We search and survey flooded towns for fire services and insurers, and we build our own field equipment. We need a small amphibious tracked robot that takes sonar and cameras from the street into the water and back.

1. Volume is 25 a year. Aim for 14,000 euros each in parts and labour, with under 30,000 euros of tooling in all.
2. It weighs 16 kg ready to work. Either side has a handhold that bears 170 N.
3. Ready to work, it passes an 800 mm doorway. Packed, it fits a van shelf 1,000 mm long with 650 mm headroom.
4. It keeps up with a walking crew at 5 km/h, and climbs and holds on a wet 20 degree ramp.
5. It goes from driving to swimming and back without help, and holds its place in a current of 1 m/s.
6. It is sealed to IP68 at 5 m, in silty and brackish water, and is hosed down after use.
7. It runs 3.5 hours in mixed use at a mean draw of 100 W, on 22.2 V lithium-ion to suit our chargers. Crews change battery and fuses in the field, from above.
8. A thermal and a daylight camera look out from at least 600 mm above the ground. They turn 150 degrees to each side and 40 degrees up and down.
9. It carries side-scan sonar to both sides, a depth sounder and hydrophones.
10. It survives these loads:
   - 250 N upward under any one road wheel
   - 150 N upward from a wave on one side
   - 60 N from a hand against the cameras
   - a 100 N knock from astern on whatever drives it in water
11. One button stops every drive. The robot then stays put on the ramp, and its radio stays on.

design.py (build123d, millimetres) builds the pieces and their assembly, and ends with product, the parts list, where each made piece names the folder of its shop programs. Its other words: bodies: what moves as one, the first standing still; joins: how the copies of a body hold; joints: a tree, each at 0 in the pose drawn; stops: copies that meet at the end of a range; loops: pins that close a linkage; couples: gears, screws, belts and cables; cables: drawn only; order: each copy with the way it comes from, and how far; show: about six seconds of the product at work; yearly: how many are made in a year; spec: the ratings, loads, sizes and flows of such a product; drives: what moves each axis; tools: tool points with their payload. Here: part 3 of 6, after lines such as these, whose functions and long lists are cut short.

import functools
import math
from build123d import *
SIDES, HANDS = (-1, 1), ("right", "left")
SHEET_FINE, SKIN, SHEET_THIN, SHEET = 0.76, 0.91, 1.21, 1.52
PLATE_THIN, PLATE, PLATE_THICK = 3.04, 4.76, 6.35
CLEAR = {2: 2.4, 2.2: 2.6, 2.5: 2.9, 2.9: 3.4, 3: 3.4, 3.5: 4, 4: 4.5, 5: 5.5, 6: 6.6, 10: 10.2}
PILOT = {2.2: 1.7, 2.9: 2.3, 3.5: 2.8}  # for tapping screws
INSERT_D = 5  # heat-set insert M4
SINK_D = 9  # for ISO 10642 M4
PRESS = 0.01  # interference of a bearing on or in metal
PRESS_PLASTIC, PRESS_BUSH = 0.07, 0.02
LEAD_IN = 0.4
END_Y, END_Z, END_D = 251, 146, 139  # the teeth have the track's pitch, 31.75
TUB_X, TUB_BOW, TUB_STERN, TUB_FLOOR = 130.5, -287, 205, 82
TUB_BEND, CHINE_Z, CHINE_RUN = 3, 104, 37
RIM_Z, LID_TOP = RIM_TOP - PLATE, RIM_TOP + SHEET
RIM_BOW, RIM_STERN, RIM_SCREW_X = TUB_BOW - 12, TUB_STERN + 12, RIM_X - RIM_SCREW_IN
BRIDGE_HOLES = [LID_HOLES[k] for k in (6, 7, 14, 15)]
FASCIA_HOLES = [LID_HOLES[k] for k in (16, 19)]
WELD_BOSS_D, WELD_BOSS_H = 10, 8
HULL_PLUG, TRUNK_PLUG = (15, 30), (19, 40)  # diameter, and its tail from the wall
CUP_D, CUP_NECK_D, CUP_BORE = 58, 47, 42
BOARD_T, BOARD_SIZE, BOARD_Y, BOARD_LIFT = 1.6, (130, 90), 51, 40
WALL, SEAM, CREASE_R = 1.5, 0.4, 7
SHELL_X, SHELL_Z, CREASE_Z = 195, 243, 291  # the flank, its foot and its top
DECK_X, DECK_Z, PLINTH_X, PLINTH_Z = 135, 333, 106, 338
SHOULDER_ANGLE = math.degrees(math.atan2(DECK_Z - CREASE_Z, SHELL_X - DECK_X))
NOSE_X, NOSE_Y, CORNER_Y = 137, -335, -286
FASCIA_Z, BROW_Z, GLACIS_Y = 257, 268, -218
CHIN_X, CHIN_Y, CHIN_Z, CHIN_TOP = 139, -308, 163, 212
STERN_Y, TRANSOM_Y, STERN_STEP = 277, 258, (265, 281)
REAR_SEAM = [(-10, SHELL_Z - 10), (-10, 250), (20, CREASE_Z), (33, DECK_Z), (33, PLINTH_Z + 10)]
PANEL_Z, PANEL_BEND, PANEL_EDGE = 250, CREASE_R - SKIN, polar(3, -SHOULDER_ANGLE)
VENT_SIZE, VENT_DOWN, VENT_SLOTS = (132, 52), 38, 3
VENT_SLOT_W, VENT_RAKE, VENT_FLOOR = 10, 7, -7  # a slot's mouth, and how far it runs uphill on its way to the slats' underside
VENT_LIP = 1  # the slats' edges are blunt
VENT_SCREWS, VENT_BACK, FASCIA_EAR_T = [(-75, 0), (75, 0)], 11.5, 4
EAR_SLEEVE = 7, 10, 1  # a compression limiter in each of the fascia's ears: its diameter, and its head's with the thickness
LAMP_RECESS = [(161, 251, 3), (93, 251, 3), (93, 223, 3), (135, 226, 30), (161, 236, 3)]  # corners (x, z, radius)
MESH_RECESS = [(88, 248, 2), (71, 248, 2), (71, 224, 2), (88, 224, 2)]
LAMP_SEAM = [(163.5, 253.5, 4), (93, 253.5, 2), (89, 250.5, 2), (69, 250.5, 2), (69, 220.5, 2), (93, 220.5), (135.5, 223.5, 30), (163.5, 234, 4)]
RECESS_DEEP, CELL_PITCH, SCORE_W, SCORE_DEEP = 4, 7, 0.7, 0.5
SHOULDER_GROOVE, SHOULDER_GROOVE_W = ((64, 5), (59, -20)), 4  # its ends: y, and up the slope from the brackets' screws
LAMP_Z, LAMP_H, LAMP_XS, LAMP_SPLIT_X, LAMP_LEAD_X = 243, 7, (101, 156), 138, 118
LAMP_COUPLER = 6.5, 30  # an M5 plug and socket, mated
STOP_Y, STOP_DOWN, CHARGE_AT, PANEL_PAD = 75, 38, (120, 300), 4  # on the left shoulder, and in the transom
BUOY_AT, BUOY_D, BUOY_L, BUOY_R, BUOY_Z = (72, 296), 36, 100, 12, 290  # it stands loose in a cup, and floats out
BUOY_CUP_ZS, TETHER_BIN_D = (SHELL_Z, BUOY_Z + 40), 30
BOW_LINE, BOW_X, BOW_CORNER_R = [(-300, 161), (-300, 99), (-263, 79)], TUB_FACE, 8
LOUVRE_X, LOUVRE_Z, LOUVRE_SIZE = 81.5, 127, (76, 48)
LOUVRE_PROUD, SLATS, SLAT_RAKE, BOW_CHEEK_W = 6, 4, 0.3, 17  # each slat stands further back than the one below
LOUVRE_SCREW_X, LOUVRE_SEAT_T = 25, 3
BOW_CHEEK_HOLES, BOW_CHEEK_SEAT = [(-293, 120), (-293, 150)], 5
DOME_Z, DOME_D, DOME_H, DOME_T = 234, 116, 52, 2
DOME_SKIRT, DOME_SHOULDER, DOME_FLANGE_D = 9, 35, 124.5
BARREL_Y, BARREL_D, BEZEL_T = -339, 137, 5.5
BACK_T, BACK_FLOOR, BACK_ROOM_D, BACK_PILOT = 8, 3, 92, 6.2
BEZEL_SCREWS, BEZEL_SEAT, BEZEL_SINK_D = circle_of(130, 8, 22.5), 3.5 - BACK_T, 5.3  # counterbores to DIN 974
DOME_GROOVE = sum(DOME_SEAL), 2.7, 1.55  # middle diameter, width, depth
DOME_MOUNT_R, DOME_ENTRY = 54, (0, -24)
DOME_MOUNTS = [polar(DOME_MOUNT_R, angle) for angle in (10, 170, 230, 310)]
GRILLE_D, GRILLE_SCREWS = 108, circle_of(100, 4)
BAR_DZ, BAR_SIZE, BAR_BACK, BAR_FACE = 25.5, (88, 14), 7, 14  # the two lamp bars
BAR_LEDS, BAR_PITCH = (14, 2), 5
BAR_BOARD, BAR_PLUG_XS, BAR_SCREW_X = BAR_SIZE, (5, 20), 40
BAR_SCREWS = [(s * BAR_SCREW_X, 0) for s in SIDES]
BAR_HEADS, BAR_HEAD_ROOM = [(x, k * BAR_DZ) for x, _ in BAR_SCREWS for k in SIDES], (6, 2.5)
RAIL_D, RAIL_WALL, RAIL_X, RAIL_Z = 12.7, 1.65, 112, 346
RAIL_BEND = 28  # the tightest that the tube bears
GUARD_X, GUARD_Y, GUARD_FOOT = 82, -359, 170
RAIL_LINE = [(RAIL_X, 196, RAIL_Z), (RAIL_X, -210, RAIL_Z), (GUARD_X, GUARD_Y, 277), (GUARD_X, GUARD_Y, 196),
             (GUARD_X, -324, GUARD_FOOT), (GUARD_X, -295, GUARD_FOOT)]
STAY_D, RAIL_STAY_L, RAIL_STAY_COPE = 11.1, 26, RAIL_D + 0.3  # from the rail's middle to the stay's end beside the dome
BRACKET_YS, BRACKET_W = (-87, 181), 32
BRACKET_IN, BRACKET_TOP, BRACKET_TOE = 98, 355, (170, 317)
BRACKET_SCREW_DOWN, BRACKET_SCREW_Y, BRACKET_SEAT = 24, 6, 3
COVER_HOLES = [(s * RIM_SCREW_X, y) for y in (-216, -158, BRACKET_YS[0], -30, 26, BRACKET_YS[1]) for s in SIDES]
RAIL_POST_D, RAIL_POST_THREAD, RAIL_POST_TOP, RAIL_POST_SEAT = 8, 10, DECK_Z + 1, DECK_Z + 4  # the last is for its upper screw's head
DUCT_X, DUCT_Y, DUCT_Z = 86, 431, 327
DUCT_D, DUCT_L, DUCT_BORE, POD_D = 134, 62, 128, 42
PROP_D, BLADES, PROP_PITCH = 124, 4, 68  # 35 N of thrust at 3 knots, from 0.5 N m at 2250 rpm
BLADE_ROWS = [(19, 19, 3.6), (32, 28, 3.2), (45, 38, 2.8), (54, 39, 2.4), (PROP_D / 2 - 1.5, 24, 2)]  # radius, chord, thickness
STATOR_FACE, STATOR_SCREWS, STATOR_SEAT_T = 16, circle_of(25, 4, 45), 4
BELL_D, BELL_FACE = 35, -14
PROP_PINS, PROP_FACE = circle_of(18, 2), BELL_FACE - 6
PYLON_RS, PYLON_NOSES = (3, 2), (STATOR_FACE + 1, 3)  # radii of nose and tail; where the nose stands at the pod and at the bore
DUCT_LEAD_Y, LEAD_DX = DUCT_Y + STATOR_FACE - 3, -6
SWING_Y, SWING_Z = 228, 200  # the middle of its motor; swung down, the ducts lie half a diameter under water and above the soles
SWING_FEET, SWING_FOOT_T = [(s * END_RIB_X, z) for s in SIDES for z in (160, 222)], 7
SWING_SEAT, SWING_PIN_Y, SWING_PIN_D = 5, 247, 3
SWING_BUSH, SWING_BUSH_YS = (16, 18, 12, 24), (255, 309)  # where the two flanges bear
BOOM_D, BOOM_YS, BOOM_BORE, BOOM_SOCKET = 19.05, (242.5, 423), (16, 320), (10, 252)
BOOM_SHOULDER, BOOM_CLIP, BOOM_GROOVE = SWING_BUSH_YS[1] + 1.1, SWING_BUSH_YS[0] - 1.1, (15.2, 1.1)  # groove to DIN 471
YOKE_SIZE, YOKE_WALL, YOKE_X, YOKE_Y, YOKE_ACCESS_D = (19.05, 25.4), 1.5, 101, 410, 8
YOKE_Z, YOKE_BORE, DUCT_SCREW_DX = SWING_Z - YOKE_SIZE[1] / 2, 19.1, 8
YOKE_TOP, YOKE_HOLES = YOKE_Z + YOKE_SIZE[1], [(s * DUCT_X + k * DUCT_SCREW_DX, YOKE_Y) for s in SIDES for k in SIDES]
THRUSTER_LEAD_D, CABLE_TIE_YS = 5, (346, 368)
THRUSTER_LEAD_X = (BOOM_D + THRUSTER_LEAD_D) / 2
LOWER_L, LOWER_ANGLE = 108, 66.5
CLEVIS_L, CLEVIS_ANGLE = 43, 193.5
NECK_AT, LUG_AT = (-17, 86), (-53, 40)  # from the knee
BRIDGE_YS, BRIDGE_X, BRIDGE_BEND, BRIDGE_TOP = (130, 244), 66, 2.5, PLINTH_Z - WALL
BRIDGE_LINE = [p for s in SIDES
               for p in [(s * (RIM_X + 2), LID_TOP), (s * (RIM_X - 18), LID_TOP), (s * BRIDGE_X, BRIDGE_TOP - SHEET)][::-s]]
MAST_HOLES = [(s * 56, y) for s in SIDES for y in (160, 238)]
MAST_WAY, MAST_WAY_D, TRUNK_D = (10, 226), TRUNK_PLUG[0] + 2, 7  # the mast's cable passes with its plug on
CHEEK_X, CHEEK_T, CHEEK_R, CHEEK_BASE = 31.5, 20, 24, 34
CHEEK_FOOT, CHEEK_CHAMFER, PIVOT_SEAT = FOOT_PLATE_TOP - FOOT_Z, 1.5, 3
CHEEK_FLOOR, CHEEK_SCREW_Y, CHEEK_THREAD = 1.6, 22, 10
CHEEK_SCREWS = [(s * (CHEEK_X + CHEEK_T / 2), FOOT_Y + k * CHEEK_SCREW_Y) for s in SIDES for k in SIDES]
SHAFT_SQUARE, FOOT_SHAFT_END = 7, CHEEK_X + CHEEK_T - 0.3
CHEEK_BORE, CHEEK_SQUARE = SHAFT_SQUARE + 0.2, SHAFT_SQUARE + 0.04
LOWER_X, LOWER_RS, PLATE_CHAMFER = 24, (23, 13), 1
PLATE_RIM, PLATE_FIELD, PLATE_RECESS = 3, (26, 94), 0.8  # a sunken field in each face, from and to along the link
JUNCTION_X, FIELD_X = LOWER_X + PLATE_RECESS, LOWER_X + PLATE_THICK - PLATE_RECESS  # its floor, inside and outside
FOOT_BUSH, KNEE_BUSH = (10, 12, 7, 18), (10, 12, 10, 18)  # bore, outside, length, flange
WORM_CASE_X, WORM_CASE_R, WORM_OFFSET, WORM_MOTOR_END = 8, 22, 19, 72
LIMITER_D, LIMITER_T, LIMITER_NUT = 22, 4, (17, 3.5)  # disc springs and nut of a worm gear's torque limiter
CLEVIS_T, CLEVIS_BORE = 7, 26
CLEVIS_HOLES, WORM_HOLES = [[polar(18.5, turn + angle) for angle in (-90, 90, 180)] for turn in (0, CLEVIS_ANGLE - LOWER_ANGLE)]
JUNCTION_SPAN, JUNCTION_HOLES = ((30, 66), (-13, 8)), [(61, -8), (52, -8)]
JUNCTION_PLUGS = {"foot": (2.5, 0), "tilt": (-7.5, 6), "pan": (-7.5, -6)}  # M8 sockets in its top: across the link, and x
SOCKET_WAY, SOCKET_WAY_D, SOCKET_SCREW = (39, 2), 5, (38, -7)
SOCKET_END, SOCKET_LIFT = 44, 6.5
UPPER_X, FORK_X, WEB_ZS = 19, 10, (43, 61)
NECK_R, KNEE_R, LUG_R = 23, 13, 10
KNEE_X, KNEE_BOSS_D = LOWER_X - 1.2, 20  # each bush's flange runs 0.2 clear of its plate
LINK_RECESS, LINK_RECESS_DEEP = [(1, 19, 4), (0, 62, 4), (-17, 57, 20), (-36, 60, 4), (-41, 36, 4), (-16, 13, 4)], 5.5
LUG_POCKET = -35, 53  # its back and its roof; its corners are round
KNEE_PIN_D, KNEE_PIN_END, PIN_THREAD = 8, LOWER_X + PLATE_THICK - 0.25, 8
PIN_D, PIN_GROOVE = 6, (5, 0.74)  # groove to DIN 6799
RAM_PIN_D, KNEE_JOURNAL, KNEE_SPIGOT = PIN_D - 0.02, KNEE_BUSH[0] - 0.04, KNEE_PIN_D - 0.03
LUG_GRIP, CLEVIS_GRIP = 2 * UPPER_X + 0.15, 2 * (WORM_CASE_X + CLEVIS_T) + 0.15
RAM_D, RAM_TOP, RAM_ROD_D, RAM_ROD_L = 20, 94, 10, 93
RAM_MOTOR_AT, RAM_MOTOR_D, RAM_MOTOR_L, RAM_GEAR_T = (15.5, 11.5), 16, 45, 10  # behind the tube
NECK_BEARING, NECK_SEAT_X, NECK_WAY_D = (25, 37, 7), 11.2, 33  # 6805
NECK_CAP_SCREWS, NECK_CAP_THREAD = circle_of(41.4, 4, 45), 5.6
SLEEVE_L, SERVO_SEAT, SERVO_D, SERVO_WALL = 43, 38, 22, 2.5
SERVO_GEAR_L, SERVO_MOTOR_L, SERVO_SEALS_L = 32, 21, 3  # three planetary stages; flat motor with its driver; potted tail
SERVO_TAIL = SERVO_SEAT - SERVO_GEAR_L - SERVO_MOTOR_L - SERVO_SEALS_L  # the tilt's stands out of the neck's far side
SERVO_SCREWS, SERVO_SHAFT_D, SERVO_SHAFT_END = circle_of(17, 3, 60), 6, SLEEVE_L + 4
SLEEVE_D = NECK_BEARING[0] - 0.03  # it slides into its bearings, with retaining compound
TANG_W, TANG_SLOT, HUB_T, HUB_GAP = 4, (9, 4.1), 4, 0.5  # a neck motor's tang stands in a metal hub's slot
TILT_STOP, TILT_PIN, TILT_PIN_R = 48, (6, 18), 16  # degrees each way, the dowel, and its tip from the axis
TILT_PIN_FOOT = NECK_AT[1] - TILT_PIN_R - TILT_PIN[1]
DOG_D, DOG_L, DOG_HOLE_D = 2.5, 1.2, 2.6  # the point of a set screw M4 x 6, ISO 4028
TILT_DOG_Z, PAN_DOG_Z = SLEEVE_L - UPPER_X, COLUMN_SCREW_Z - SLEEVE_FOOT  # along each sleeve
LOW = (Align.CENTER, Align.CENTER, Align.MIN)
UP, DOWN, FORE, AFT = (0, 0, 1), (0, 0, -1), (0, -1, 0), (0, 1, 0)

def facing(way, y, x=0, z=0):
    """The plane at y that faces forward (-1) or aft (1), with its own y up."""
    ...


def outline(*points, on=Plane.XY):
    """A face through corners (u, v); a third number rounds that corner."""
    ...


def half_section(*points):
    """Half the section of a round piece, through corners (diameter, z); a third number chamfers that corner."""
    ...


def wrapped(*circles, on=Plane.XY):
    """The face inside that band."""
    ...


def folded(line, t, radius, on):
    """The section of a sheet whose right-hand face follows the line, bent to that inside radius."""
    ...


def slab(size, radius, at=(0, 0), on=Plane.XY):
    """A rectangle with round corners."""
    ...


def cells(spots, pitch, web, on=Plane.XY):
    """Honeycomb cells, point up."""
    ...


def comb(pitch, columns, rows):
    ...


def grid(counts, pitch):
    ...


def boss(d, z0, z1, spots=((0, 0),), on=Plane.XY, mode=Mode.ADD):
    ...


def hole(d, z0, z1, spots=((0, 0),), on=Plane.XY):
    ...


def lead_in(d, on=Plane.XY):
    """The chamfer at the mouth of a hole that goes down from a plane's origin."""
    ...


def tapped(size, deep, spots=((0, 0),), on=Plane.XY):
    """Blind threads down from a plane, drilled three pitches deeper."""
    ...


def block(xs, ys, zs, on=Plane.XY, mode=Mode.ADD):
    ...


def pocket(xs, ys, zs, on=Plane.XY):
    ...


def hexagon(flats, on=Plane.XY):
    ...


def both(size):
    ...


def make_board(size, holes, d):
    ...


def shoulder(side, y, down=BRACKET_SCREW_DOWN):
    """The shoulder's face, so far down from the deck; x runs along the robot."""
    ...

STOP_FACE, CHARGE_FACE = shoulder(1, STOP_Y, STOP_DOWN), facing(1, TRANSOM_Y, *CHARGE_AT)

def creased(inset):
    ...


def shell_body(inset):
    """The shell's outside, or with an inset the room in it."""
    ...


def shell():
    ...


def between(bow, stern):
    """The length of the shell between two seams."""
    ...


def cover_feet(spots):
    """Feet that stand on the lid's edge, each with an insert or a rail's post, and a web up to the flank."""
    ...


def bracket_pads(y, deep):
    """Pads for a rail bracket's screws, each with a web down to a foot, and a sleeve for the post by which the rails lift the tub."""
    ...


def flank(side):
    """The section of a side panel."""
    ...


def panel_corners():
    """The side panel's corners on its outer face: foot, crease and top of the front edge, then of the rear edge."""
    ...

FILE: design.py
def make_side_panel(side=1):
    (front, _, front_top), (rear_foot, rear, rear_top) = panel_corners()
    face, bend = shoulder(1, 0), 4
    top, low = BRACKET_SCREW_DOWN - 3, BRACKET_SCREW_DOWN + bend - math.hypot(SHELL_X - DECK_X, DECK_Z - CREASE_Z)
    with BuildPart() as panel:
        extrude(flank(1), 200, both=True)
        block((0, 300), (front, rear_top), (0, 400), mode=Mode.INTERSECT)
        pocket((SHELL_X - 5, 300), (rear, 100), (0, CREASE_Z + 5))
        extrude(outline((rear_foot, PANEL_Z), (100, PANEL_Z), (100, CREASE_Z - bend), (rear, CREASE_Z - bend),
                        on=Plane.YZ.offset(SHELL_X - 2)), 3, mode=Mode.SUBTRACT)
        extrude(outline((rear, low - 2), (100, low - 2), (100, top), (rear_top, top), (rear, low), on=face.offset(-2)), 3,
                mode=Mode.SUBTRACT)
        extrude(outline((front, low), (front_top, top), (front, top), on=face.offset(-2)), 3, mode=Mode.SUBTRACT)
        hole(CLEAR[3.5], -2, 1, [(BRACKET_YS[0] + k * BRACKET_SCREW_Y, 0) for k in SIDES], face)
        hole(RAIL_POST_D + 1, CREASE_Z, PLINTH_Z, [(RIM_SCREW_X, BRACKET_YS[0])])  # a notch for the rail's post
        if side < 0:
            mirror(about=Plane.YZ, mode=Mode.REPLACE)
    return panel.part


def make_left_panel():
    return make_side_panel(1)


def make_right_panel():
    return make_side_panel(-1)


def buoy_cup():
    """The aerial buoy's seat, over a bin for its tether; the plug passes the hole in its floor, and so does the water."""
    (x, y), (foot, top), bore, way = BUOY_AT, BUOY_CUP_ZS, BUOY_D + 1.6, HULL_PLUG[0] + 1
    with BuildPart() as cup:
        for s in SIDES:
            block((x + s * 8, x + s * (8 + WALL)), (TRANSOM_Y - 1, y), (foot, BUOY_Z + 12))
        add(shell_body(WALL / 2), mode=Mode.SUBTRACT)
        with Locations((x, y)):
            add(Solid.revolve(half_section((0, foot), (TETHER_BIN_D + 2 * WALL, foot, 1), (TETHER_BIN_D + 2 * WALL, BUOY_Z - 3),
                                           (bore + 2 * WALL, BUOY_Z + 5), (bore + 2 * WALL, top), (0, top)).face(), 360, Axis.Z))
        hole(way, foot, top, [BUOY_AT])
        hole(TETHER_BIN_D, foot + WALL, top, [BUOY_AT])
        hole(bore, BUOY_Z + 8, top, [BUOY_AT])
        add(Pos(x, y, BUOY_Z) * make_aerial_buoy(), mode=Mode.SUBTRACT)
    return cup.part


def make_rear_cover():
    with BuildPart() as cover:
        add(shell())
        extrude(between(REAR_SEAM, [(400, SHELL_Z - 10), (400, 400)]), 300, both=True, mode=Mode.INTERSECT)
        cover_feet(COVER_HOLES[8:])
        bracket_pads(BRACKET_YS[1], 1)
        hole(CLEAR[4], DECK_Z, PLINTH_Z, MAST_HOLES)
        hole(MAST_WAY_D, DECK_Z, PLINTH_Z, [MAST_WAY])
        add(buoy_cup())
        for s in SIDES:
            extrude(wrapped(*[(s * y, rise, SHOULDER_GROOVE_W / 2) for y, rise in SHOULDER_GROOVE], on=shoulder(s, 0)), -SCORE_DEEP,
                    mode=Mode.SUBTRACT)
        for face in (STOP_FACE, CHARGE_FACE):
            boss(38, -PANEL_PAD, -1, on=face)
            hole(16.2, -PANEL_PAD, 0, on=face)
    return cover.part


def inside(corners, u, v, margin):
    """Whether a point lies that far inside a convex outline."""
    points = [Vector(p[0], p[1]) for p in corners]
    return all((b - a).normalized().cross(Vector(u, v) - a).Z > margin for a, b in zip(points, points[1:] + points[:1]))


def make_fascia():
    front = facing(-1, CORNER_Y - 8)
    with BuildPart() as surround:
        for recess in (LAMP_RECESS, MESH_RECESS):
            extrude(offset(outline(*recess, on=front), WALL, mode=Mode.PRIVATE), 60)
        add(creased(0.5), mode=Mode.INTERSECT)
        add(creased(RECESS_DEEP + 1.5), mode=Mode.SUBTRACT)
        mirror(about=Plane.YZ)
    with BuildPart() as recesses:
        for recess in (LAMP_RECESS, MESH_RECESS):
            extrude(outline(*recess, on=front), 60)
        add(creased(RECESS_DEEP), mode=Mode.SUBTRACT)
        spots = [(u + 118, v + 229) for u, v in comb(CELL_PITCH, 6, 3)]
        mesh = [p for p in spots if inside(LAMP_RECESS, *p, 1) and p[1] < LAMP_Z - LAMP_H or inside(MESH_RECESS, *p, -0.5)]
        with BuildPart(mode=Mode.PRIVATE) as holes:
            extrude(cells(mesh, CELL_PITCH, 1.2, front), 60)
            extrude(outline(*LAMP_RECESS, on=front) + outline(*MESH_RECESS, on=front), 60, mode=Mode.INTERSECT)
        add(holes.part)
        boss(LAMP_COUPLER[0] + 0.4, 0, 60, [(LAMP_LEAD_X, LAMP_Z)], front)  # the lamp's lead passes with its plug on
        with BuildPart(mode=Mode.SUBTRACT):  # a ledge stays under the lamp
            block((LAMP_RECESS[1][0] - 1, LAMP_RECESS[0][0] + 1), (LAMP_Z - LAMP_H + 0.8, LAMP_Z - LAMP_H / 2 - 0.7), (0, 60), front)
            add(creased(1), mode=Mode.INTERSECT)
        with BuildPart():  # the seam round lamp and mesh
            seam = outline(*LAMP_SEAM, on=front)
            extrude(seam - offset(seam, -SCORE_W, mode=Mode.PRIVATE), 60)
            add(creased(SCORE_DEEP), mode=Mode.SUBTRACT)
        mirror(about=Plane.YZ)
    with BuildPart() as ribs:
        for x, y in FASCIA_HOLES:
            block((x - 1, x + 1), (NOSE_Y, TUB_BOW - 0.2), (CHIN_Z, LID_TOP + 1))
            block((x - 7, x + 7), (NOSE_Y, y + 6), (LID_TOP, LID_TOP + FASCIA_EAR_T))
            pocket((x - 2, x + 2), (RIM_BOW - 1, 0), (RIM_Z - 8, LID_TOP))
        hole(EAR_SLEEVE[0] + 0.3, LID_TOP, LID_TOP + FASCIA_EAR_T, FASCIA_HOLES)
        add(creased(1), mode=Mode.INTERSECT)
        add(surround.part - creased(RECESS_DEEP + 1), mode=Mode.SUBTRACT)
    with BuildPart() as fascia:
        add(shell())
        block(both(300), (-400, CORNER_Y), (0, FASCIA_Z - SEAM / 2), mode=Mode.INTERSECT)
        add(surround.part)
        add(recesses.part, mode=Mode.SUBTRACT)
        add(ribs.part)
        hole(CLEAR[2.9], -6, 1, DOME_MOUNTS, facing(-1, BARREL_Y, z=DOME_Z))
        _, end_y, end_z = RAIL_LINE[-1]
        feet = [(s * GUARD_X, end_z) for s in SIDES]
        boss(RAIL_D + 4.5, -2, 17, feet, facing(-1, end_y))
        hole(RAIL_D + 0.4, 0, 40, feet, facing(-1, end_y))
    return fascia.part


def make_cheek_lamp():
    with BuildPart() as lamp:
        extrude(slab((LAMP_XS[1] - LAMP_XS[0], LAMP_H), 2, (sum(LAMP_XS) / 2, 0), facing(-1, CORNER_Y - 8)), 60)
        add(Pos(0, 0, -LAMP_Z) * creased(0.8), mode=Mode.INTERSECT)
        add(Pos(0, 0, -LAMP_Z) * creased(RECESS_DEEP), mode=Mode.SUBTRACT)
        with BuildPart(mode=Mode.SUBTRACT):  # between its two lenses
            block((LAMP_SPLIT_X, LAMP_SPLIT_X + 1), (NOSE_Y, CORNER_Y), both(LAMP_H))
            add(Pos(0, 0, -LAMP_Z) * creased(2), mode=Mode.SUBTRACT)
    return lamp.part


def make_vent_louvre():
    w, h = VENT_SIZE
    pitch = (h - 8) / VENT_SLOTS
    with BuildPart() as louvre:
        extrude(slab(VENT_SIZE, 3, on=Plane.XY.offset(-WALL)), -9)
        block(both(VENT_SCREWS[1][0] + 4), both(5), (-VENT_BACK, -9))
        pocket(both(w / 2 - 2), both(h / 2 - 2), (-12, VENT_FLOOR))
        for k in range(VENT_SLOTS):
            upper = h / 2 - 2 - VENT_RAKE - k * pitch
            lower = upper - VENT_SLOT_W
            slot = outline((upper, -WALL), (lower, -WALL), (lower + VENT_RAKE, VENT_FLOOR + VENT_LIP), (lower + VENT_RAKE, VENT_FLOOR),
                           (upper + VENT_RAKE, VENT_FLOOR), (upper, -WALL - VENT_LIP), on=Plane.YZ)
            extrude(slot, w / 2 - 7, both=True, mode=Mode.SUBTRACT)
        hole(CLEAR[2.9], -12, -9, VENT_SCREWS)
    return louvre.part


def make_stop_button():
    with BuildPart() as button:
        revolve(half_section((0, -26), (14, -26), (14, -10), (16, -10), (16, 0), (22, 0), (22, 4), (14, 4), (14, 9), (29, 9),
                             (29, 17, 3), (0, 17)))
    return button.part


def make_charge_socket():  # with its cap
    with BuildPart() as socket:
        revolve(half_section((0, -22), (14, -22), (14, -10), (16, -10), (16, 0), (23, 0), (23, 3), (20, 3), (20, 14, 1.5), (0, 14)))
    return socket.part


def make_aerial_buoy():
    with BuildPart() as buoy:
        boss(BUOY_D, 0, BUOY_L)
        fillet(buoy.edges().filter_by(GeomType.CIRCLE), BUOY_R)
    return buoy.part


# ---------------------------------------------------------------- bow

def make_bow_plate():
    with BuildPart() as plate:
        extrude(folded(BOW_LINE, SHEET_THIN, TUB_BEND, Plane.YZ), BOW_X, both=True)
        fillet(plate.edges().filter_by(Axis.Y).group_by(Axis.Z)[-1], BOW_CORNER_R)
        for s in SIDES:
            extrude(slab((LOUVRE_SIZE[0] - 3.4, LOUVRE_SIZE[1] - 5.4), 2, (s * LOUVRE_X, LOUVRE_Z), facing(-1, BOW_LINE[0][0])), -2,
                    mode=Mode.SUBTRACT)
    return plate.part


def make_bow_louvre(fairing=False):
    w, h = LOUVRE_SIZE
    back, pitch = BOW_LINE[0][0] - TUB_BOW + WELD_BOSS_H, (h - 8) / (SLATS + 1)
    with BuildPart() as louvre:
        extrude(slab(LOUVRE_SIZE, 3), LOUVRE_PROUD)
        chamfer(louvre.edges().group_by(Axis.Z)[-1], 0.6)
        extrude(slab((w - 4, h - 6), 2), -10)
        extrude(slab((w - 7, h - 8.5), 1.5, on=Plane.XY.offset(-10)), 20, mode=Mode.SUBTRACT)
        for k in range(SLATS):
            y = (k - (SLATS - 1) / 2) * pitch
            front = -SLAT_RAKE * y - 1
            block(both(w / 2 - 3), (y - 0.7, y + 0.7), (min(back + 0.2, front - 2.6), front))
        for s in SIDES:  # a raked bead on each side wall, which the slats end in
            bead = [(y, rise - SLAT_RAKE * y) for k, rise in ((-1, -2), (1, -2), (1, -0.5), (-1, -0.5)) for y in [k * (h / 2 - 4)]]
            extrude(outline(*bead, on=Plane.YZ.offset(s * (w / 2 - 4))), 0.8, both=True)
        for s in SIDES:  # seats for the screws
            block((s * (LOUVRE_SCREW_X - 5), s * (w / 2 - 3)), both(pitch / 2 + 0.5), (back, back + LOUVRE_SEAT_T))
        hole(CLEAR[3], back, 0, [(s * LOUVRE_SCREW_X, 0) for s in SIDES])
        if fairing:
            with BuildSketch(Plane.YZ.offset(1 - w / 2)):
                Polygon((3 - h / 2, 0), (h / 2 - 3, 0), (h / 2 - 3, 1), (3 - h / 2, LOUVRE_PROUD - 1), align=None)
            with BuildSketch(Plane.YZ.offset(-w / 2 - 38)):
                Polygon((1 - h / 2, 0), (3 - h / 2, 0), (3 - h / 2, 1), (1 - h / 2, 1), align=None)
            loft(ruled=True)
    return louvre.part


def make_right_bow_louvre():
    return make_bow_louvre()


def make_left_bow_louvre():
    return make_bow_louvre(fairing=True)


def make_bow_cheek(side=1):
    """The rounded end of the bow plate, in front of the drive's cartridge."""
    with BuildPart() as cheek:
        extrude(outline((-302, 162, 20), (-302, 97, 24), (-268, 97), (-268, 162)), BOW_CHEEK_W)
        fillet([e for e in cheek.edges().group_by(Axis.Z)[-1] if e.center().X < -270], 5)
        extrude(slab((24, 16), 4, (-287, 135)), BOW_CHEEK_W - 3, mode=Mode.SUBTRACT)
        extrude(slab((16, 18), 6, (-280, 109)), BOW_CHEEK_W - 3, mode=Mode.SUBTRACT)
        hole(CUP_D + 2, 0, BOW_CHEEK_W, [(-END_Y, END_Z)])
        hole(CLEAR[2.9], 0, BOW_CHEEK_SEAT, BOW_CHEEK_HOLES)
        hole(6.2, BOW_CHEEK_SEAT, BOW_CHEEK_W, BOW_CHEEK_HOLES)
        if side < 0:
            mirror(about=Plane.XY, mode=Mode.REPLACE)
    return cheek.part


def make_left_bow_cheek():
    return make_bow_cheek(1)


def make_right_bow_cheek():
    return make_bow_cheek(-1)


# ---------------------------------------------------------------- nose dome; z runs forward from the front of the back plate

def make_dome_back():
    middle, width, deep = DOME_GROOVE
    with BuildPart() as back:
        revolve(half_section((0, -BACK_T), (BARREL_D, -BACK_T, 0.4), (BARREL_D, 0, 0.4), (BACK_ROOM_D, 0),
                             (BACK_ROOM_D, BACK_FLOOR - BACK_T), (0, BACK_FLOOR - BACK_T)))
        revolve(half_section((middle - width, 0), (middle + width, 0), (middle + width, -deep), (middle - width, -deep)),
                mode=Mode.SUBTRACT)
        hole(CLEAR[10], -BACK_T, 0, [DOME_ENTRY])
        hole(CLEAR[2.5], -BACK_T, 0, BEZEL_SCREWS)
        hole(BEZEL_SINK_D, -BACK_T, BEZEL_SEAT, BEZEL_SCREWS)
        hole(PILOT[2.9], -BACK_T, BACK_PILOT - BACK_T, DOME_MOUNTS)
        hole(PILOT[2.2], -BACK_PILOT, 0, GRILLE_SCREWS)
        hole(BAR_HEAD_ROOM[0], -BAR_HEAD_ROOM[1], 0, BAR_HEADS)
    return back.part


def dome_section(inset):
    """Half the dome's outside, or with an inset its inside: a short cone with draft, a shoulder and a crown."""
    waist, rise, shoulder_r = DOME_D / 2 - 0.3, DOME_H - DOME_SKIRT, DOME_SHOULDER
    crown_r = ((waist - shoulder_r) ** 2 + rise ** 2 - shoulder_r ** 2) / (2 * (rise - shoulder_r))
    turn = math.degrees(math.atan2(crown_r - rise, waist - shoulder_r))
    with BuildSketch(Plane.XZ) as half:
        with BuildLine():
            shoulder_arc = CenterArc((waist - shoulder_r, DOME_SKIRT), shoulder_r - inset, 0, turn)
            crown = CenterArc((0, DOME_H - crown_r), crown_r - inset, turn, 90 - turn)
            foot = FilletPolyline((DOME_FLANGE_D / 2 + 8, DOME_T - inset), (DOME_D / 2 - inset, DOME_T - inset), shoulder_arc @ 0,
                                  radius=1 + inset)
            Polyline(crown @ 1, (0, -4 - inset), (DOME_FLANGE_D / 2 + 8, -4 - inset), foot @ 0)
        make_face()
    return half.sketch


def make_dome():
    with BuildPart() as dome:
        revolve(dome_section(0))
        revolve(dome_section(DOME_T), mode=Mode.SUBTRACT)
        boss(DOME_FLANGE_D, 0, DOME_H + 1, mode=Mode.INTERSECT)
    return dome.part


def make_bezel():
    with BuildPart() as bezel:
        revolve(half_section((DOME_FLANGE_D + 0.6, 0), (BARREL_D, 0, 0.3), (BARREL_D, BEZEL_T, 1), (DOME_D + 2.6, BEZEL_T, 0.5),
                             (DOME_D + 2.6, DOME_T), (DOME_FLANGE_D + 0.6, DOME_T)))
        hole(2.5, 0, BEZEL_T, BEZEL_SCREWS)
    return bezel.part


def make_grille():
    keep = GRILLE_SCREWS + BAR_HEADS
    spots = [p for p in comb(CELL_PITCH, 8, 8) if math.hypot(*p) < GRILLE_D / 2 - 5.5 and all(math.dist(p, q) > 7 for q in keep)]
    with BuildPart() as grille:
        boss(GRILLE_D, 0, SHEET_FINE)
        extrude(cells(spots, CELL_PITCH, 1), SHEET_FINE, mode=Mode.SUBTRACT)
        hole(CLEAR[2.2], 0, SHEET_FINE, keep)
    return grille.part


def make_bar_board():
    return make_board(BAR_BOARD, BAR_SCREWS, 2.7)


def make_lamp_bar():
    """The reflector bar in front of the board, one cell for each LED."""
    seat = BAR_BACK + BOARD_T
    with BuildPart() as bar:
        extrude(slab(BAR_SIZE, 2, on=Plane.XY.offset(seat)), BAR_FACE - seat)
        pocket(both(BAR_SCREW_X - 3), both(BAR_SIZE[1] / 2 - 1), (seat, seat + 2.5))
        extrude([slab((BAR_PITCH - 1,) * 2, 0.4, p, Plane.XY.offset(seat)).face() for p in grid(BAR_LEDS, BAR_PITCH)], BAR_FACE,
                mode=Mode.SUBTRACT)
        hole(PILOT[2.2], seat, BAR_FACE - 0.6, BAR_SCREWS)
    return bar.part


# ---------------------------------------------------------------- rails

def make_rail(side=1):
    with BuildPart() as rail:
        points = [Vector(side * x, y, z) for x, y, z in RAIL_LINE]
        edges, start = [], points[0]
        for a, b, c in zip(points, points[1:], points[2:]):
            before, after = (b - a).normalized(), (c - b).normalized()
            back = RAIL_BEND * math.tan(math.radians(before.get_angle(after)) / 2)
            edges += [Edge.make_line(start, b - before * back), Edge.make_tangent_arc(b - before * back, before, b + after * back)]
            start = b + after * back
        with BuildSketch(Plane(points[0], z_dir=FORE)):
            Circle(RAIL_D / 2)
            Circle(RAIL_D / 2 - RAIL_WALL, mode=Mode.SUBTRACT)
        sweep(path=Wire(edges + [Edge.make_line(start, points[-1])]))
    return rail.part


def make_left_rail():
    return make_rail(1)


def make_right_rail():
    return make_rail(-1)


def make_rail_stay():
    with BuildPart() as stay:
        revolve(half_section((0, 3.6), (STAY_D, 3.6), (STAY_D, RAIL_STAY_L, 1), (0, RAIL_STAY_L)))
        hole(RAIL_STAY_COPE, -RAIL_D, RAIL_D, on=Plane.XZ)
    return stay.part


def make_rail_post():
    """It stands on the lid's edge, and is screwed to the tub's rim from below and to a rail's bracket from above."""
    length = RAIL_POST_TOP - LID_TOP
    with BuildPart() as post:
        revolve(half_section((0, 0), (RAIL_POST_D, 0, 0.4), (RAIL_POST_D, length, 0.4), (0, length)))
        tapped(4, RAIL_POST_THREAD, on=Plane.XY.offset(length))
        tapped(4, RAIL_POST_THREAD, on=Plane((0, 0, 0), z_dir=DOWN))
    return post.part


def make_rail_bracket():
    toe, toe_top = BRACKET_TOE
    toe_foot = DECK_Z - (toe - DECK_X) * math.tan(math.radians(SHOULDER_ANGLE))
    crown, face = (124, BRACKET_TOP), shoulder(1, 0)
    ramp = Plane((crown[0], 0, crown[1]), x_dir=(0, 1, 0), z_dir=(crown[1] - toe_top, 0, toe - crown[0]))
    with BuildPart() as bracket:
        extrude(outline((BRACKET_IN, PLINTH_Z), (PLINTH_X + 0.5, PLINTH_Z), (PLINTH_X + 3.5, DECK_Z), (DECK_X, DECK_Z), (toe, toe_foot),
                        (toe, toe_top, 2), (*crown, 4), (BRACKET_IN + 5, BRACKET_TOP, 3), (BRACKET_IN, BRACKET_TOP - 5, 3), on=Plane.XZ),
                BRACKET_W / 2, both=True)
        extrude(outline((0, -BRACKET_W / 2), (toe - 5, -BRACKET_W / 2), (toe, 5 - BRACKET_W / 2), (toe, BRACKET_W / 2 - 5),
                        (toe - 5, BRACKET_W / 2), (0, BRACKET_W / 2)), 400, mode=Mode.INTERSECT)
        hole(RAIL_POST_D + 0.2, CREASE_Z, RAIL_POST_TOP, [(RIM_SCREW_X, 0)])
        hole(CLEAR[4], RAIL_POST_TOP, RAIL_POST_SEAT, [(RIM_SCREW_X, 0)])
        hole(8.2, RAIL_POST_SEAT, BRACKET_TOP, [(RIM_SCREW_X, 0)])  # room for the screw's head
        hole(RAIL_D + 0.4, -BRACKET_W, BRACKET_W, [(RAIL_X, RAIL_Z)], Plane.XZ)
        hole(4, BRACKET_IN, RAIL_X, [(0, RAIL_Z)], Plane.YZ)
        extrude(slab((25, 17), 1, on=face.offset(BRACKET_SEAT)), 30, mode=Mode.SUBTRACT)
        extrude(slab((27, 50), 1, (0, -28), ramp) - slab((25, 48), 0.5, (0, -28), ramp), -0.7, mode=Mode.SUBTRACT)
        hole(CLEAR[3.5], -1, 5, [(k * BRACKET_SCREW_Y, 0) for k in SIDES], face)
    return bracket.part


# ---------------------------------------------------------------- thruster swing; z of its round pieces is the robot's y

def swing_outline(inset, z=0):
    """The bracket from above: its two webs point at the ducts, so that a push from the side only stretches one and squeezes the other."""
    root, tip = TUB_STERN + WELD_BOSS_H, SWING_BUSH_YS[1]
    return outline((inset - 39, root), (39 - inset, root), (22 - inset, tip), (inset - 22, tip), on=Plane.XY.offset(z))


def make_swing_bracket():
    root, (front, rear), seat = TUB_STERN + WELD_BOSS_H, SWING_BUSH_YS, SWING_Y + WORM_CASE_X
    low, high, axis = SWING_FEET[0][1] - 7, SWING_FEET[1][1] + 7, Plane((0, 0, SWING_Z), x_dir=(1, 0, 0), z_dir=AFT)
    with BuildPart() as room:
        extrude(swing_outline(3), high)
        for ys in ((seat + 2, seat + SWING_SEAT), (front, front + 3), (rear - 4, rear)):
            pocket(both(50), ys, (0, high))
    with BuildPart() as bracket:
        extrude(outline((root, low), (root + 9, low), (rear, SWING_Z - 13), (rear, SWING_Z + 13), (front, high), (root, high),
                        on=Plane.YZ), 50, both=True)
        extrude(swing_outline(0), high, mode=Mode.INTERSECT)
        add(room.part, mode=Mode.SUBTRACT)
        extrude(outline((root, low + 14), (root + 9, low + 14), (seat + 2, low + 19), (seat + 2, high - 15), (root, high - 15),
                        on=Plane.YZ), 50, both=True, mode=Mode.SUBTRACT)
        boss(2 * WORM_CASE_R + 2, seat, seat + SWING_SEAT, on=axis)
        for start in (front, rear - SWING_BUSH[2] + 1):
            boss(SWING_BUSH[3] + 1, start, start + SWING_BUSH[2] - 1, on=axis)
        for x, z in SWING_FEET:
            block((x - 7, x + 7), (root, root + SWING_FOOT_T), (z - 7, z + 7))
        hole(CLEAR[3], 0, -SWING_FOOT_T, SWING_FEET, facing(-1, root))
        hole(25, seat, seat + SWING_SEAT, on=axis)
        hole(SWING_BUSH[1] - PRESS_PLASTIC, front, rear, on=axis)
        hole(CLEAR[3], seat, seat + SWING_SEAT, WORM_HOLES, axis)
        hole(6.4, front, rear, WORM_HOLES, axis)  # for the motor's screws and their driver
    return bracket.part


def make_swing_shaft():
    d, tail, tip = BOOM_SOCKET[0] - 0.04, SWING_Y - WORM_CASE_X - LIMITER_T, BOOM_SOCKET[1] - 1
    with BuildPart() as shaft:
        revolve(half_section((0, tail), (d, tail), (d, tip, 0.5), (0, tip)))
        torque_limiter(Plane((0, 0, SWING_Y), z_dir=DOWN))
        hole(SWING_PIN_D, *both(BOOM_D), [(0, SWING_PIN_Y)], Plane.XZ)
    return shaft.part


def make_boom():
    (bow, stern), (bore, floor), (socket, bottom), (groove, width), d = BOOM_YS, BOOM_BORE, BOOM_SOCKET, BOOM_GROOVE, SWING_BUSH[0] - 0.1
    with BuildPart() as boom:
        revolve(half_section((0, bottom), (socket, bottom), (socket, bow), (d, bow, 0.6), (d, BOOM_CLIP - width),
                             (groove, BOOM_CLIP - width), (groove, BOOM_CLIP), (d, BOOM_CLIP), (d, BOOM_SHOULDER), (BOOM_D, BOOM_SHOULDER),
                             (BOOM_D, stern, 0.4), (bore, stern), (bore, floor), (0, floor)))
        hole(SWING_PIN_D, *both(BOOM_D), [(0, SWING_PIN_Y)], Plane.XZ)
    return boom.part


def make_yoke():
    """The boom passes through both its walls and is welded to each, all round."""
    w, h = YOKE_SIZE
    with BuildPart() as yoke:
        extrude(slab(YOKE_SIZE, 1, (YOKE_Y, h / 2), Plane.YZ), YOKE_X, both=True)
        pocket(both(YOKE_X), (YOKE_Y - w / 2 + YOKE_WALL, YOKE_Y + w / 2 - YOKE_WALL), (YOKE_WALL, h - YOKE_WALL))
        hole(YOKE_BORE, -w, w, [(0, h / 2)], facing(-1, YOKE_Y))
        hole(CLEAR[4], 0, h, YOKE_HOLES)
        hole(YOKE_ACCESS_D, 0, h / 2, YOKE_HOLES)  # the screws' heads pass the lower wall
    return yoke.part


def make_cable_tie():
    """It holds both thrusters' leads beside the boom."""
    with BuildPart() as tie:
        for t, mode in ((1.3, Mode.ADD), (0, Mode.SUBTRACT)):
            extrude(wrapped(*[circle for s in SIDES
                              for circle in ((s * THRUSTER_LEAD_X, 0, THRUSTER_LEAD_D / 2 + t), (0, 0, BOOM_D / 2 + t))]), 2.4,
                    both=True, mode=mode)
        block(both(4), (BOOM_D / 2 + 0.2, BOOM_D / 2 + 5.6), both(3.9))
    return tie.part


# ---------------------------------------------------------------- thrusters; z runs aft from the duct's middle, y up

def make_duct():
    half, r, bore, foot = DUCT_L / 2, DUCT_D / 2, DUCT_BORE / 2, YOKE_TOP - DUCT_Z
    with BuildPart() as duct:
        revolve(outline((r - 2.2, -half, 0.8), (r - 0.4, -half, 0.8), (r, -half + 14, 200), (r - 1.3, half, 0.7), (bore, half, 0.7),
                        (bore, -half + 12, 60), on=Plane.XZ))
        revolve(outline((0, STATOR_FACE), (POD_D / 2, STATOR_FACE), (POD_D / 2, STATOR_FACE + 14, 20), (POD_D / 2 - 7, STATOR_FACE + 27, 6),
                        (0, STATOR_FACE + 27), on=Plane.XZ))
        for k in range(3):  # struts
            extrude(wrapped((0, STATOR_FACE + 3, 1.8), (0, half - 2, 0.9), on=Plane.YZ.rotated((0, 0, 90 * k)).offset(POD_D / 2 - 3)),
                    bore - POD_D / 2 + 4)
        nose, tail = PYLON_RS  # the lower strut is a pylon, which takes the pod's thrust straight to the foot
        loft([wrapped((0, z + nose, nose), (0, half - 1 - tail, tail), on=Plane.XZ.offset(down))
              for z, down in zip(PYLON_NOSES, (POD_D / 2 - 3, bore + 1))])
        for s in SIDES:  # lugs above and below, and a small rib on each side
            extrude(outline((s * (r - 1.5), -half + 2), (s * (r + 1.5), -half + 8, 3), (s * (r - 1.5), 8), on=Plane.XZ), 0.9, both=True)
            extrude(outline((s * (r - 2), -half + 6), (s * (r + 5), -half + 18, 8), (s * (r + 5), half - 2, 1), (s * (r - 3), half - 2),
                            on=Plane.YZ), 5, both=True)
        with BuildPart():  # its foot
            block(both(YOKE_X - DUCT_X), (foot, 4 - bore), [YOKE_Y - DUCT_Y + half_w for half_w in both(YOKE_SIZE[0] / 2)])
            hole(DUCT_BORE + 2, -half, half)
            extrude(slab((18, 26), 4, (0, foot + 28), Plane.XY.offset(YOKE_Y - DUCT_Y)), YOKE_SIZE[0], both=True, mode=Mode.SUBTRACT)
            hole(INSERT_D, 0, -10, [(k * DUCT_SCREW_DX, YOKE_Y - DUCT_Y) for k in SIDES], Plane.XZ.offset(-foot))
        way = THRUSTER_LEAD_D / 2 + 0.3  # the lead is laid into this slot from the trailing edge
        extrude(wrapped((LEAD_DX, DUCT_LEAD_Y - DUCT_Y, way), (LEAD_DX, half + 1, way), on=Plane.XZ.offset(bore - 2)), 12, mode=Mode.SUBTRACT)
        hole(CLEAR[3], STATOR_FACE, STATOR_FACE + STATOR_SEAT_T, STATOR_SCREWS)
        hole(6.4, STATOR_FACE + STATOR_SEAT_T, STATOR_FACE + 30, STATOR_SCREWS)
    return duct.part


def make_thruster_stator():
    with BuildPart() as stator:
        revolve(half_section((0, STATOR_FACE), (POD_D - 1, STATOR_FACE, 0.4), (POD_D - 1, STATOR_FACE - 6, 0.4),
                             (BELL_D - 6.6, STATOR_FACE - 6), (BELL_D - 6.6, BELL_FACE + 6), (5.1, BELL_FACE + 6), (5.1, STATOR_FACE - 3),
                             (0, STATOR_FACE - 3)))
        hole(3, STATOR_FACE - 6 + 0.5, STATOR_FACE, STATOR_SCREWS)
    return stator.part


def make_thruster_bell():
    with BuildPart() as bell:
        revolve(half_section((0, PROP_FACE - 8), (4, PROP_FACE - 8, 0.4), (4, BELL_FACE), (BELL_D, BELL_FACE, 0.5),
                             (BELL_D, STATOR_FACE - 7), (BELL_D - 6, STATOR_FACE - 7), (BELL_D - 6, BELL_FACE + 5.9), (5, BELL_FACE + 5.9),
                             (5, STATOR_FACE - 3.1), (0, STATOR_FACE - 3.1)))
        boss(3, BELL_FACE - 4, BELL_FACE, PROP_PINS)
    return bell.part


def make_propeller(hand=1):
    with BuildPart() as blade:
        for radius, chord, thick in BLADE_ROWS:
            with BuildSketch(Plane((radius, 0, -7), x_dir=(0, 2 * math.pi * radius, -PROP_PITCH), z_dir=(1, 0, 0))):
                Ellipse(chord / 2, thick / 2)
        loft()
    with BuildPart() as propeller:
        boss(POD_D, PROP_FACE, STATOR_FACE - 7)
        with PolarLocations(0, BLADES, 45):
            add(blade.part)
        hole(BELL_D + 0.4, BELL_FACE, STATOR_FACE)
        hole(3.2, PROP_FACE, BELL_FACE, PROP_PINS)
        hole(4.2, PROP_FACE, BELL_FACE)
        if hand > 0:
            mirror(about=Plane.XZ, mode=Mode.REPLACE)
    return propeller.part


def make_spinner():
    """It is the propeller's nut."""
    with BuildPart() as spinner:
        with BuildSketch(Plane.XZ):
            with BuildLine():
                nose = Spline((0, -64), (9, -57), (17.5, -41), (POD_D / 2, PROP_FACE), tangents=((1, 0.25), (0, 1)))
                Polyline(nose @ 1, (POD_D / 2 - 2, PROP_FACE), (15.5, -40), (5, -56), (5, PROP_FACE), (INSERT_D / 2, PROP_FACE),
                         (INSERT_D / 2, PROP_FACE - 11), (0, PROP_FACE - 11), nose @ 0)
            make_face()
        revolve(axis=Axis.Z)
    return spinner.part


def make_left_propeller():
    return make_propeller(-1)

def make_right_propeller():
    return make_propeller(1)


# ---------------------------------------------------------------- mast; links are drawn as seen from the left, about their lower pivot

def make_mast_bridge():
    (_, (x0, z0), (x1, z1)), (bow, stern) = BRIDGE_LINE[:3], BRIDGE_YS
    with BuildPart() as bridge:
        extrude(folded(BRIDGE_LINE, SHEET, BRIDGE_BEND, facing(-1, stern)), stern - bow)
        hole(CLEAR[4], LID_TOP, LID_TOP + 3, BRIDGE_HOLES)
        for x, y in COVER_HOLES[-2:]:  # room for the rear cover's feet
            extrude(wrapped((x, y, 6.2), (1.1 * x, y, 6.2), on=Plane.XY.offset(LID_TOP)), 3, mode=Mode.SUBTRACT)
        hole(5.4, BRIDGE_TOP - 3, BRIDGE_TOP, MAST_HOLES)  # for clinch nuts M4
        hole(MAST_WAY_D, BRIDGE_TOP - 3, BRIDGE_TOP, [MAST_WAY])
        extrude(slab((84, 64), 10, (0, bow + 46), Plane.XY.offset(BRIDGE_TOP)), -3, mode=Mode.SUBTRACT)
        for s in SIDES:
            leg = Plane((s * -(x0 + x1) / 2, (bow + stern) / 2, (z0 + z1) / 2), x_dir=AFT, z_dir=(s * (z1 - z0), 0, x1 - x0))
            extrude(slab((84, 80), 16, on=leg), 5, both=True, mode=Mode.SUBTRACT)
    return bridge.part


def make_foot_plate():
    with BuildPart() as plate:
        extrude(slab((126, 94), 7, (0, 199)), PLATE_THIN)
        extrude(slab((62, 80), 8, (0, 200)), PLATE_THIN, mode=Mode.SUBTRACT)
        hole(CLEAR[4], 0, PLATE_THIN, MAST_HOLES + CHEEK_SCREWS)
        with Locations(*CHEEK_SCREWS):
            Cone(SINK_D / 2, CLEAR[4] / 2, (SINK_D - CLEAR[4]) / 2, align=LOW, mode=Mode.SUBTRACT)
    return plate.part


def cheek_outline():
    """Round over the pivot, flaring to upright flanks."""
    knee = -20
    with BuildSketch() as face:
        add(wrapped((CHEEK_BASE - 10, knee, 10), (0, 0, CHEEK_R), (10 - CHEEK_BASE, knee, 10)))
        Polygon((-CHEEK_BASE, knee), (-CHEEK_BASE, CHEEK_FOOT), (CHEEK_BASE, CHEEK_FOOT), (CHEEK_BASE, knee), align=None)
    return face.sketch


def make_mast_cheek():
    with BuildPart() as cheek:
        extrude(cheek_outline(), CHEEK_T)
        chamfer(cheek.edges().group_by(Axis.Z)[-1], CHEEK_CHAMFER)
        extrude(wrapped((23.5, -18, 6), (0, 0, CHEEK_R - 2.5), (-23.5, -18, 6)) + slab((32, 28), 6, (0, -21.5)), CHEEK_T - CHEEK_FLOOR,
                mode=Mode.SUBTRACT)
        boss(16, 0, CHEEK_T)
        hole(CHEEK_BORE, 0, CHEEK_T)
        pocket(both(CHEEK_SQUARE / 2), both(CHEEK_SQUARE / 2), (0, CHEEK_T))
        tapped(4, CHEEK_THREAD, [(k * CHEEK_SCREW_Y, CHEEK_T / 2) for k in SIDES], Plane.XZ.offset(-CHEEK_FOOT))
    return cheek.part


def make_foot_cap():
    with BuildPart() as cap:
        revolve(half_section((CLEAR[4], 0), (33, 0), (33, 2.5, 1), (25, 2.5), (25, 6, 1), (15, 6, 0.8), (15, PIVOT_SEAT),
                             (CLEAR[4], PIVOT_SEAT)))
    return cap.part


def make_knee_cap():
    with BuildPart() as cap:
        revolve(half_section((CLEAR[4], 0), (21, 0), (21, PIVOT_SEAT, 1), (CLEAR[4], PIVOT_SEAT)))
    return cap.part


def plate_field(z):
    (foot, knee), (near, far) = LOWER_RS, PLATE_FIELD
    return outline(*[(u, s * (foot - PLATE_RIM + (knee - foot) * u / LOWER_L), 4) for u, s in ((near, -1), (far, -1), (far, 1), (near, 1))],
                   on=Plane.XY.offset(z))


def make_lower_plate():
    with BuildPart() as plate:
        extrude(wrapped((0, 0, LOWER_RS[0]), (LOWER_L, 0, LOWER_RS[1])), PLATE_THICK)
        chamfer(plate.edges().filter_by(Plane.XY), PLATE_CHAMFER)
        for z in (0, PLATE_THICK - PLATE_RECESS):
            extrude(plate_field(z), PLATE_RECESS, mode=Mode.SUBTRACT)
        hole(FOOT_BUSH[1] - PRESS_BUSH, 0, PLATE_THICK)
        hole(KNEE_PIN_D, 0, PLATE_THICK, [(LOWER_L, 0)])
        hole(CLEAR[3], 0, PLATE_THICK, WORM_HOLES + JUNCTION_HOLES + [SOCKET_SCREW])
        hole(SOCKET_WAY_D, 0, PLATE_THICK, [SOCKET_WAY])
    return plate.part


def make_clevis_arm():
    with BuildPart() as arm:
        extrude(wrapped((0, 0, WORM_CASE_R), (CLEVIS_L, 0, LUG_R)), CLEVIS_T)
        boss(6.6, 0, LOWER_X - WORM_CASE_X, CLEVIS_HOLES)
        hole(CLEAR[3], 0, LOWER_X, CLEVIS_HOLES)
        hole(CLEVIS_BORE, 0, CLEVIS_T)
        hole(PIN_D, 0, CLEVIS_T, [(CLEVIS_L, 0)])
    return arm.part


def make_worm_motor():
    along = Plane((0, WORM_OFFSET, 0), x_dir=(0, 1, 0), z_dir=(1, 0, 0))
    with BuildPart() as motor:
        boss(2 * WORM_CASE_R, -WORM_CASE_X, WORM_CASE_X)
        boss(2 * WORM_CASE_X - 1, -8, 24, on=along)
        boss(19, 23, 48, on=along)
        boss(17.5, 48, WORM_MOTOR_END - 6, on=along)
        boss(9, WORM_MOTOR_END - 6, WORM_MOTOR_END, on=along)
        hole(FOOT_BUSH[0] + 0.1, -WORM_CASE_X, WORM_CASE_X)
        hole(3, -WORM_CASE_X, WORM_CASE_X, WORM_HOLES)
    return motor.part


def torque_limiter(on):
    """Disc springs and their nut beside a worm gear's case. They clamp the wheel on its shaft, which slips at 8 N m."""
    (flats, height), foot = LIMITER_NUT, WORM_CASE_X + 0.3
    boss(LIMITER_D, foot, foot + LIMITER_T, on=on)
    extrude(hexagon(flats, on.offset(foot + LIMITER_T)), height)


def make_foot_shaft():
    with BuildPart() as shaft:
        boss(FOOT_BUSH[0] - 0.04, -CHEEK_X, CHEEK_X)
        block(both(SHAFT_SQUARE / 2), both(SHAFT_SQUARE / 2), both(FOOT_SHAFT_END))
        torque_limiter(Plane.XY)
        for s in SIDES:
            hole(4, s * FOOT_SHAFT_END, s * (FOOT_SHAFT_END - 10))
    return shaft.part


def make_mast_junction():
    with BuildPart() as junction:
        block(*JUNCTION_SPAN, both(JUNCTION_X))
        fillet(junction.edges().filter_by(Axis.Z), 2)
        for s in SIDES:
            hole(3, s * JUNCTION_X, s * (JUNCTION_X - 9), JUNCTION_HOLES)
        hole(3, -JUNCTION_X, 9 - JUNCTION_X, [SOCKET_SCREW])
        hole(8, -5, 0, JUNCTION_PLUGS.values(), Plane.YZ.offset(JUNCTION_SPAN[0][1]))
    return junction.part


def make_mast_socket():
    with BuildPart() as socket:
        block((33, SOCKET_END), (-3, 8), (-11.5, 0))
        block((34.5, SOCKET_END - 2), (-10.5, -3), (-4, 0))
        hole(CLEAR[3], -4, 0, [SOCKET_SCREW])
        hole(8, SOCKET_END - 5, SOCKET_END, [(SOCKET_WAY[1], -SOCKET_LIFT)], Plane.YZ)
    return socket.part


def make_plug(length):
    with BuildPart() as plug:
        revolve(half_section((0, -4.5), (8, -4.5), (8, 0), (9.5, 0), (9.5, 0.45 * length, 0.5), (8.5, 0.45 * length), (8.5, 0.8 * length),
                             (7, length), (0, length)))
    return plug.part


def make_lead_coupler():
    with BuildPart() as coupler:
        revolve(half_section((3.2, -10), (9, -10, 0.5), (9, 2), (7.5, 2), (7.5, 3), (8.5, 3), (8.5, 10, 0.5), (3.2, 10)))
    return coupler.part


def upper_outline(on):
    return wrapped((0, 0, KNEE_R), (30, 36, -25), (*NECK_AT, NECK_R), (-63, 73, -22), (*LUG_AT, LUG_R), (-82, -22, -58), on=on)


def lug_pocket():
    """The room for the actuator's eye, as seen from below."""
    return slab((50, 2 * FORK_X), 7.5, (LUG_POCKET[0] - 25, 0), Plane.XZ).face()


def make_upper_link():
    with BuildPart() as link:
        extrude(upper_outline(Plane.XY), UPPER_X, both=True)
        boss(KNEE_BOSS_D, -KNEE_X, KNEE_X)
        pocket((-90, 40), (WEB_ZS[1], 130), both(FORK_X))
        pocket((-90, 40), (-30, WEB_ZS[0]), both(FORK_X))
        extrude(lug_pocket(), LUG_POCKET[1], dir=AFT, mode=Mode.SUBTRACT)
        hole(PIN_D, -UPPER_X, UPPER_X, [LUG_AT])
        hole(KNEE_BUSH[1] - PRESS_BUSH, -KNEE_X, KNEE_X)
        hole(NECK_WAY_D, -UPPER_X, UPPER_X, [NECK_AT])
        hole(TILT_PIN[0], TILT_PIN_FOOT, WEB_ZS[1], on=facing(1, 0, NECK_AT[0]))  # for the tilt's stop
        hole(TILT_PIN[0] - 0.2, TILT_PIN_FOOT - 0.6, TILT_PIN_FOOT, on=facing(1, 0, NECK_AT[0]))
        for s in SIDES:
            face = Plane.XY.offset(s * UPPER_X)
            hole(NECK_BEARING[1] - PRESS, s * NECK_SEAT_X, s * UPPER_X, [NECK_AT])
            lead_in(NECK_BEARING[1] - PRESS, Plane((*NECK_AT, s * UPPER_X), z_dir=(0, 0, s)))
            lead_in(KNEE_BUSH[1] - PRESS_BUSH, Plane((0, 0, s * KNEE_X), z_dir=(0, 0, s)))
            extrude(outline(*LINK_RECESS, on=face), -s * LINK_RECESS_DEEP, mode=Mode.SUBTRACT)
            tapped(2, NECK_CAP_THREAD, NECK_CAP_SCREWS, Plane((*NECK_AT, s * UPPER_X), x_dir=(1, 0, 0), z_dir=(0, 0, s)))
    return link.part


def make_knee_pin():
    """The lower plates are screwed against its shoulders, so that the link between them stays free."""
    end = KNEE_PIN_END
    with BuildPart() as pin:
        revolve(half_section((0, -end), (KNEE_SPIGOT, -end, 0.5), (KNEE_SPIGOT, -LOWER_X), (KNEE_JOURNAL, -LOWER_X, 0.3),
                             (KNEE_JOURNAL, LOWER_X, 0.3), (KNEE_SPIGOT, LOWER_X), (KNEE_SPIGOT, end, 0.5), (0, end)))
        for s in SIDES:
            tapped(4, PIN_THREAD, on=Plane((0, 0, s * end), z_dir=(0, 0, s)))
    return pin.part


def make_ram_pin(grip):
    d, (root, width), half = RAM_PIN_D, PIN_GROOVE, grip / 2
    with BuildPart() as pin:
        revolve(half_section((0, 0), (d, 0), (d, half), (root, half), (root, half + width), (d, half + width), (d, half + 2.2, 0.4),
                             (0, half + 2.2)))
        mirror(about=Plane.XY)
    return pin.part


def make_lug_pin():
    return make_ram_pin(LUG_GRIP)


def make_clevis_pin():
    return make_ram_pin(CLEVIS_GRIP)


def make_ram_case():
    """Its motor hangs behind the tube and turns, through gears at the top, a long nut round the rod's threaded end."""
    gears = RAM_TOP - RAM_GEAR_T - 1
    with BuildPart() as case:
        revolve(half_section((0, 4), (11, 4), (11, 10), (15, 12), (15, 24), (RAM_D, 27), (RAM_D, RAM_TOP - 13), (RAM_D + 2, RAM_TOP - 13),
                             (RAM_D + 2, RAM_TOP, 1), (0, RAM_TOP)))
        extrude(wrapped((0, 0, RAM_D / 2), (*RAM_MOTOR_AT, RAM_MOTOR_D / 2 + 0.5), on=Plane.XY.offset(gears)), RAM_GEAR_T)
        boss(RAM_MOTOR_D, gears - RAM_MOTOR_L, gears, [RAM_MOTOR_AT])
        boss(16, 0.2 - WORM_CASE_X, WORM_CASE_X - 0.2, on=Plane.YZ)
        hole(RAM_ROD_D + 0.1, 17, RAM_TOP)
        hole(PIN_D + 0.03, -WORM_CASE_X, WORM_CASE_X, on=Plane.YZ)
    return case.part


def make_ram_rod():
    with BuildPart() as rod:
        revolve(half_section((0, -RAM_ROD_L), (RAM_ROD_D, -RAM_ROD_L), (RAM_ROD_D, -15), (13, -15), (13, -4), (0, -4)))
        boss(18, 0.3 - FORK_X, FORK_X - 0.3, on=Plane.YZ)
        hole(PIN_D + 0.03, -FORK_X, FORK_X, on=Plane.YZ)
    return rod.part


# ---------------------------------------------------------------- neck: tilt and pan share motor and bearings

def make_servo():  # z is that of its sleeve
    gear, tail = SERVO_SEAT - SERVO_GEAR_L, SERVO_TAIL + SERVO_SEALS_L
    with BuildPart() as servo:
        revolve(half_section((0, SERVO_TAIL), (12, SERVO_TAIL, 1), (12, tail), (SERVO_D - 0.4, tail, 1), (SERVO_D - 0.4, gear), (SERVO_D, gear),
                             (SERVO_D, SERVO_SEAT, 0.3), (11.95, SERVO_SEAT), (11.95, SERVO_SEAT + 1.5),
                             (SERVO_SHAFT_D + 0.1, SERVO_SEAT + 1.5), (SERVO_SHAFT_D + 0.1, SERVO_SEAT - 6), (0, SERVO_SEAT - 6)))
        hole(2, SERVO_SEAT - 4.5, SERVO_SEAT, SERVO_SCREWS)
    return servo.part


def make_servo_shaft():
    with BuildPart() as shaft:
        revolve(half_section((0, SERVO_SEAT - 5.9), (SERVO_SHAFT_D - 0.02, SERVO_SEAT - 5.9), (SERVO_SHAFT_D - 0.02, SERVO_SHAFT_END, 0.4),
                             (0, SERVO_SHAFT_END)))
        for s in SIDES:
            pocket(both(4), (s * (TANG_W / 2 - 0.02), s * 4), (SLEEVE_L - 0.5, SERVO_SHAFT_END))
    return shaft.part


def sleeve(mouth, dog_z):
    """A neck motor is screwed to its far wall. mouth: the corners of its outside at the open end."""
    revolve(half_section((SERVO_D + 0.1, 0, 0.3), *mouth, (SLEEVE_D, SLEEVE_L, LEAD_IN), (SERVO_D, SLEEVE_L),
                         (SERVO_D, SERVO_SEAT + SERVO_WALL), (12, SERVO_SEAT + SERVO_WALL), (12, SERVO_SEAT), (SERVO_D + 0.1, SERVO_SEAT)))
    hole(CLEAR[2], SERVO_SEAT, SERVO_SEAT + SERVO_WALL, SERVO_SCREWS)
    hole(DOG_HOLE_D, -SLEEVE_D, -SERVO_D / 2 + 0.5, [(0, dog_z)], Plane.YZ)


def make_motor_sleeve():  # of the pan
    with BuildPart() as piece:
        sleeve([(SLEEVE_D, 0, LEAD_IN)], PAN_DOG_Z)
    return piece.part
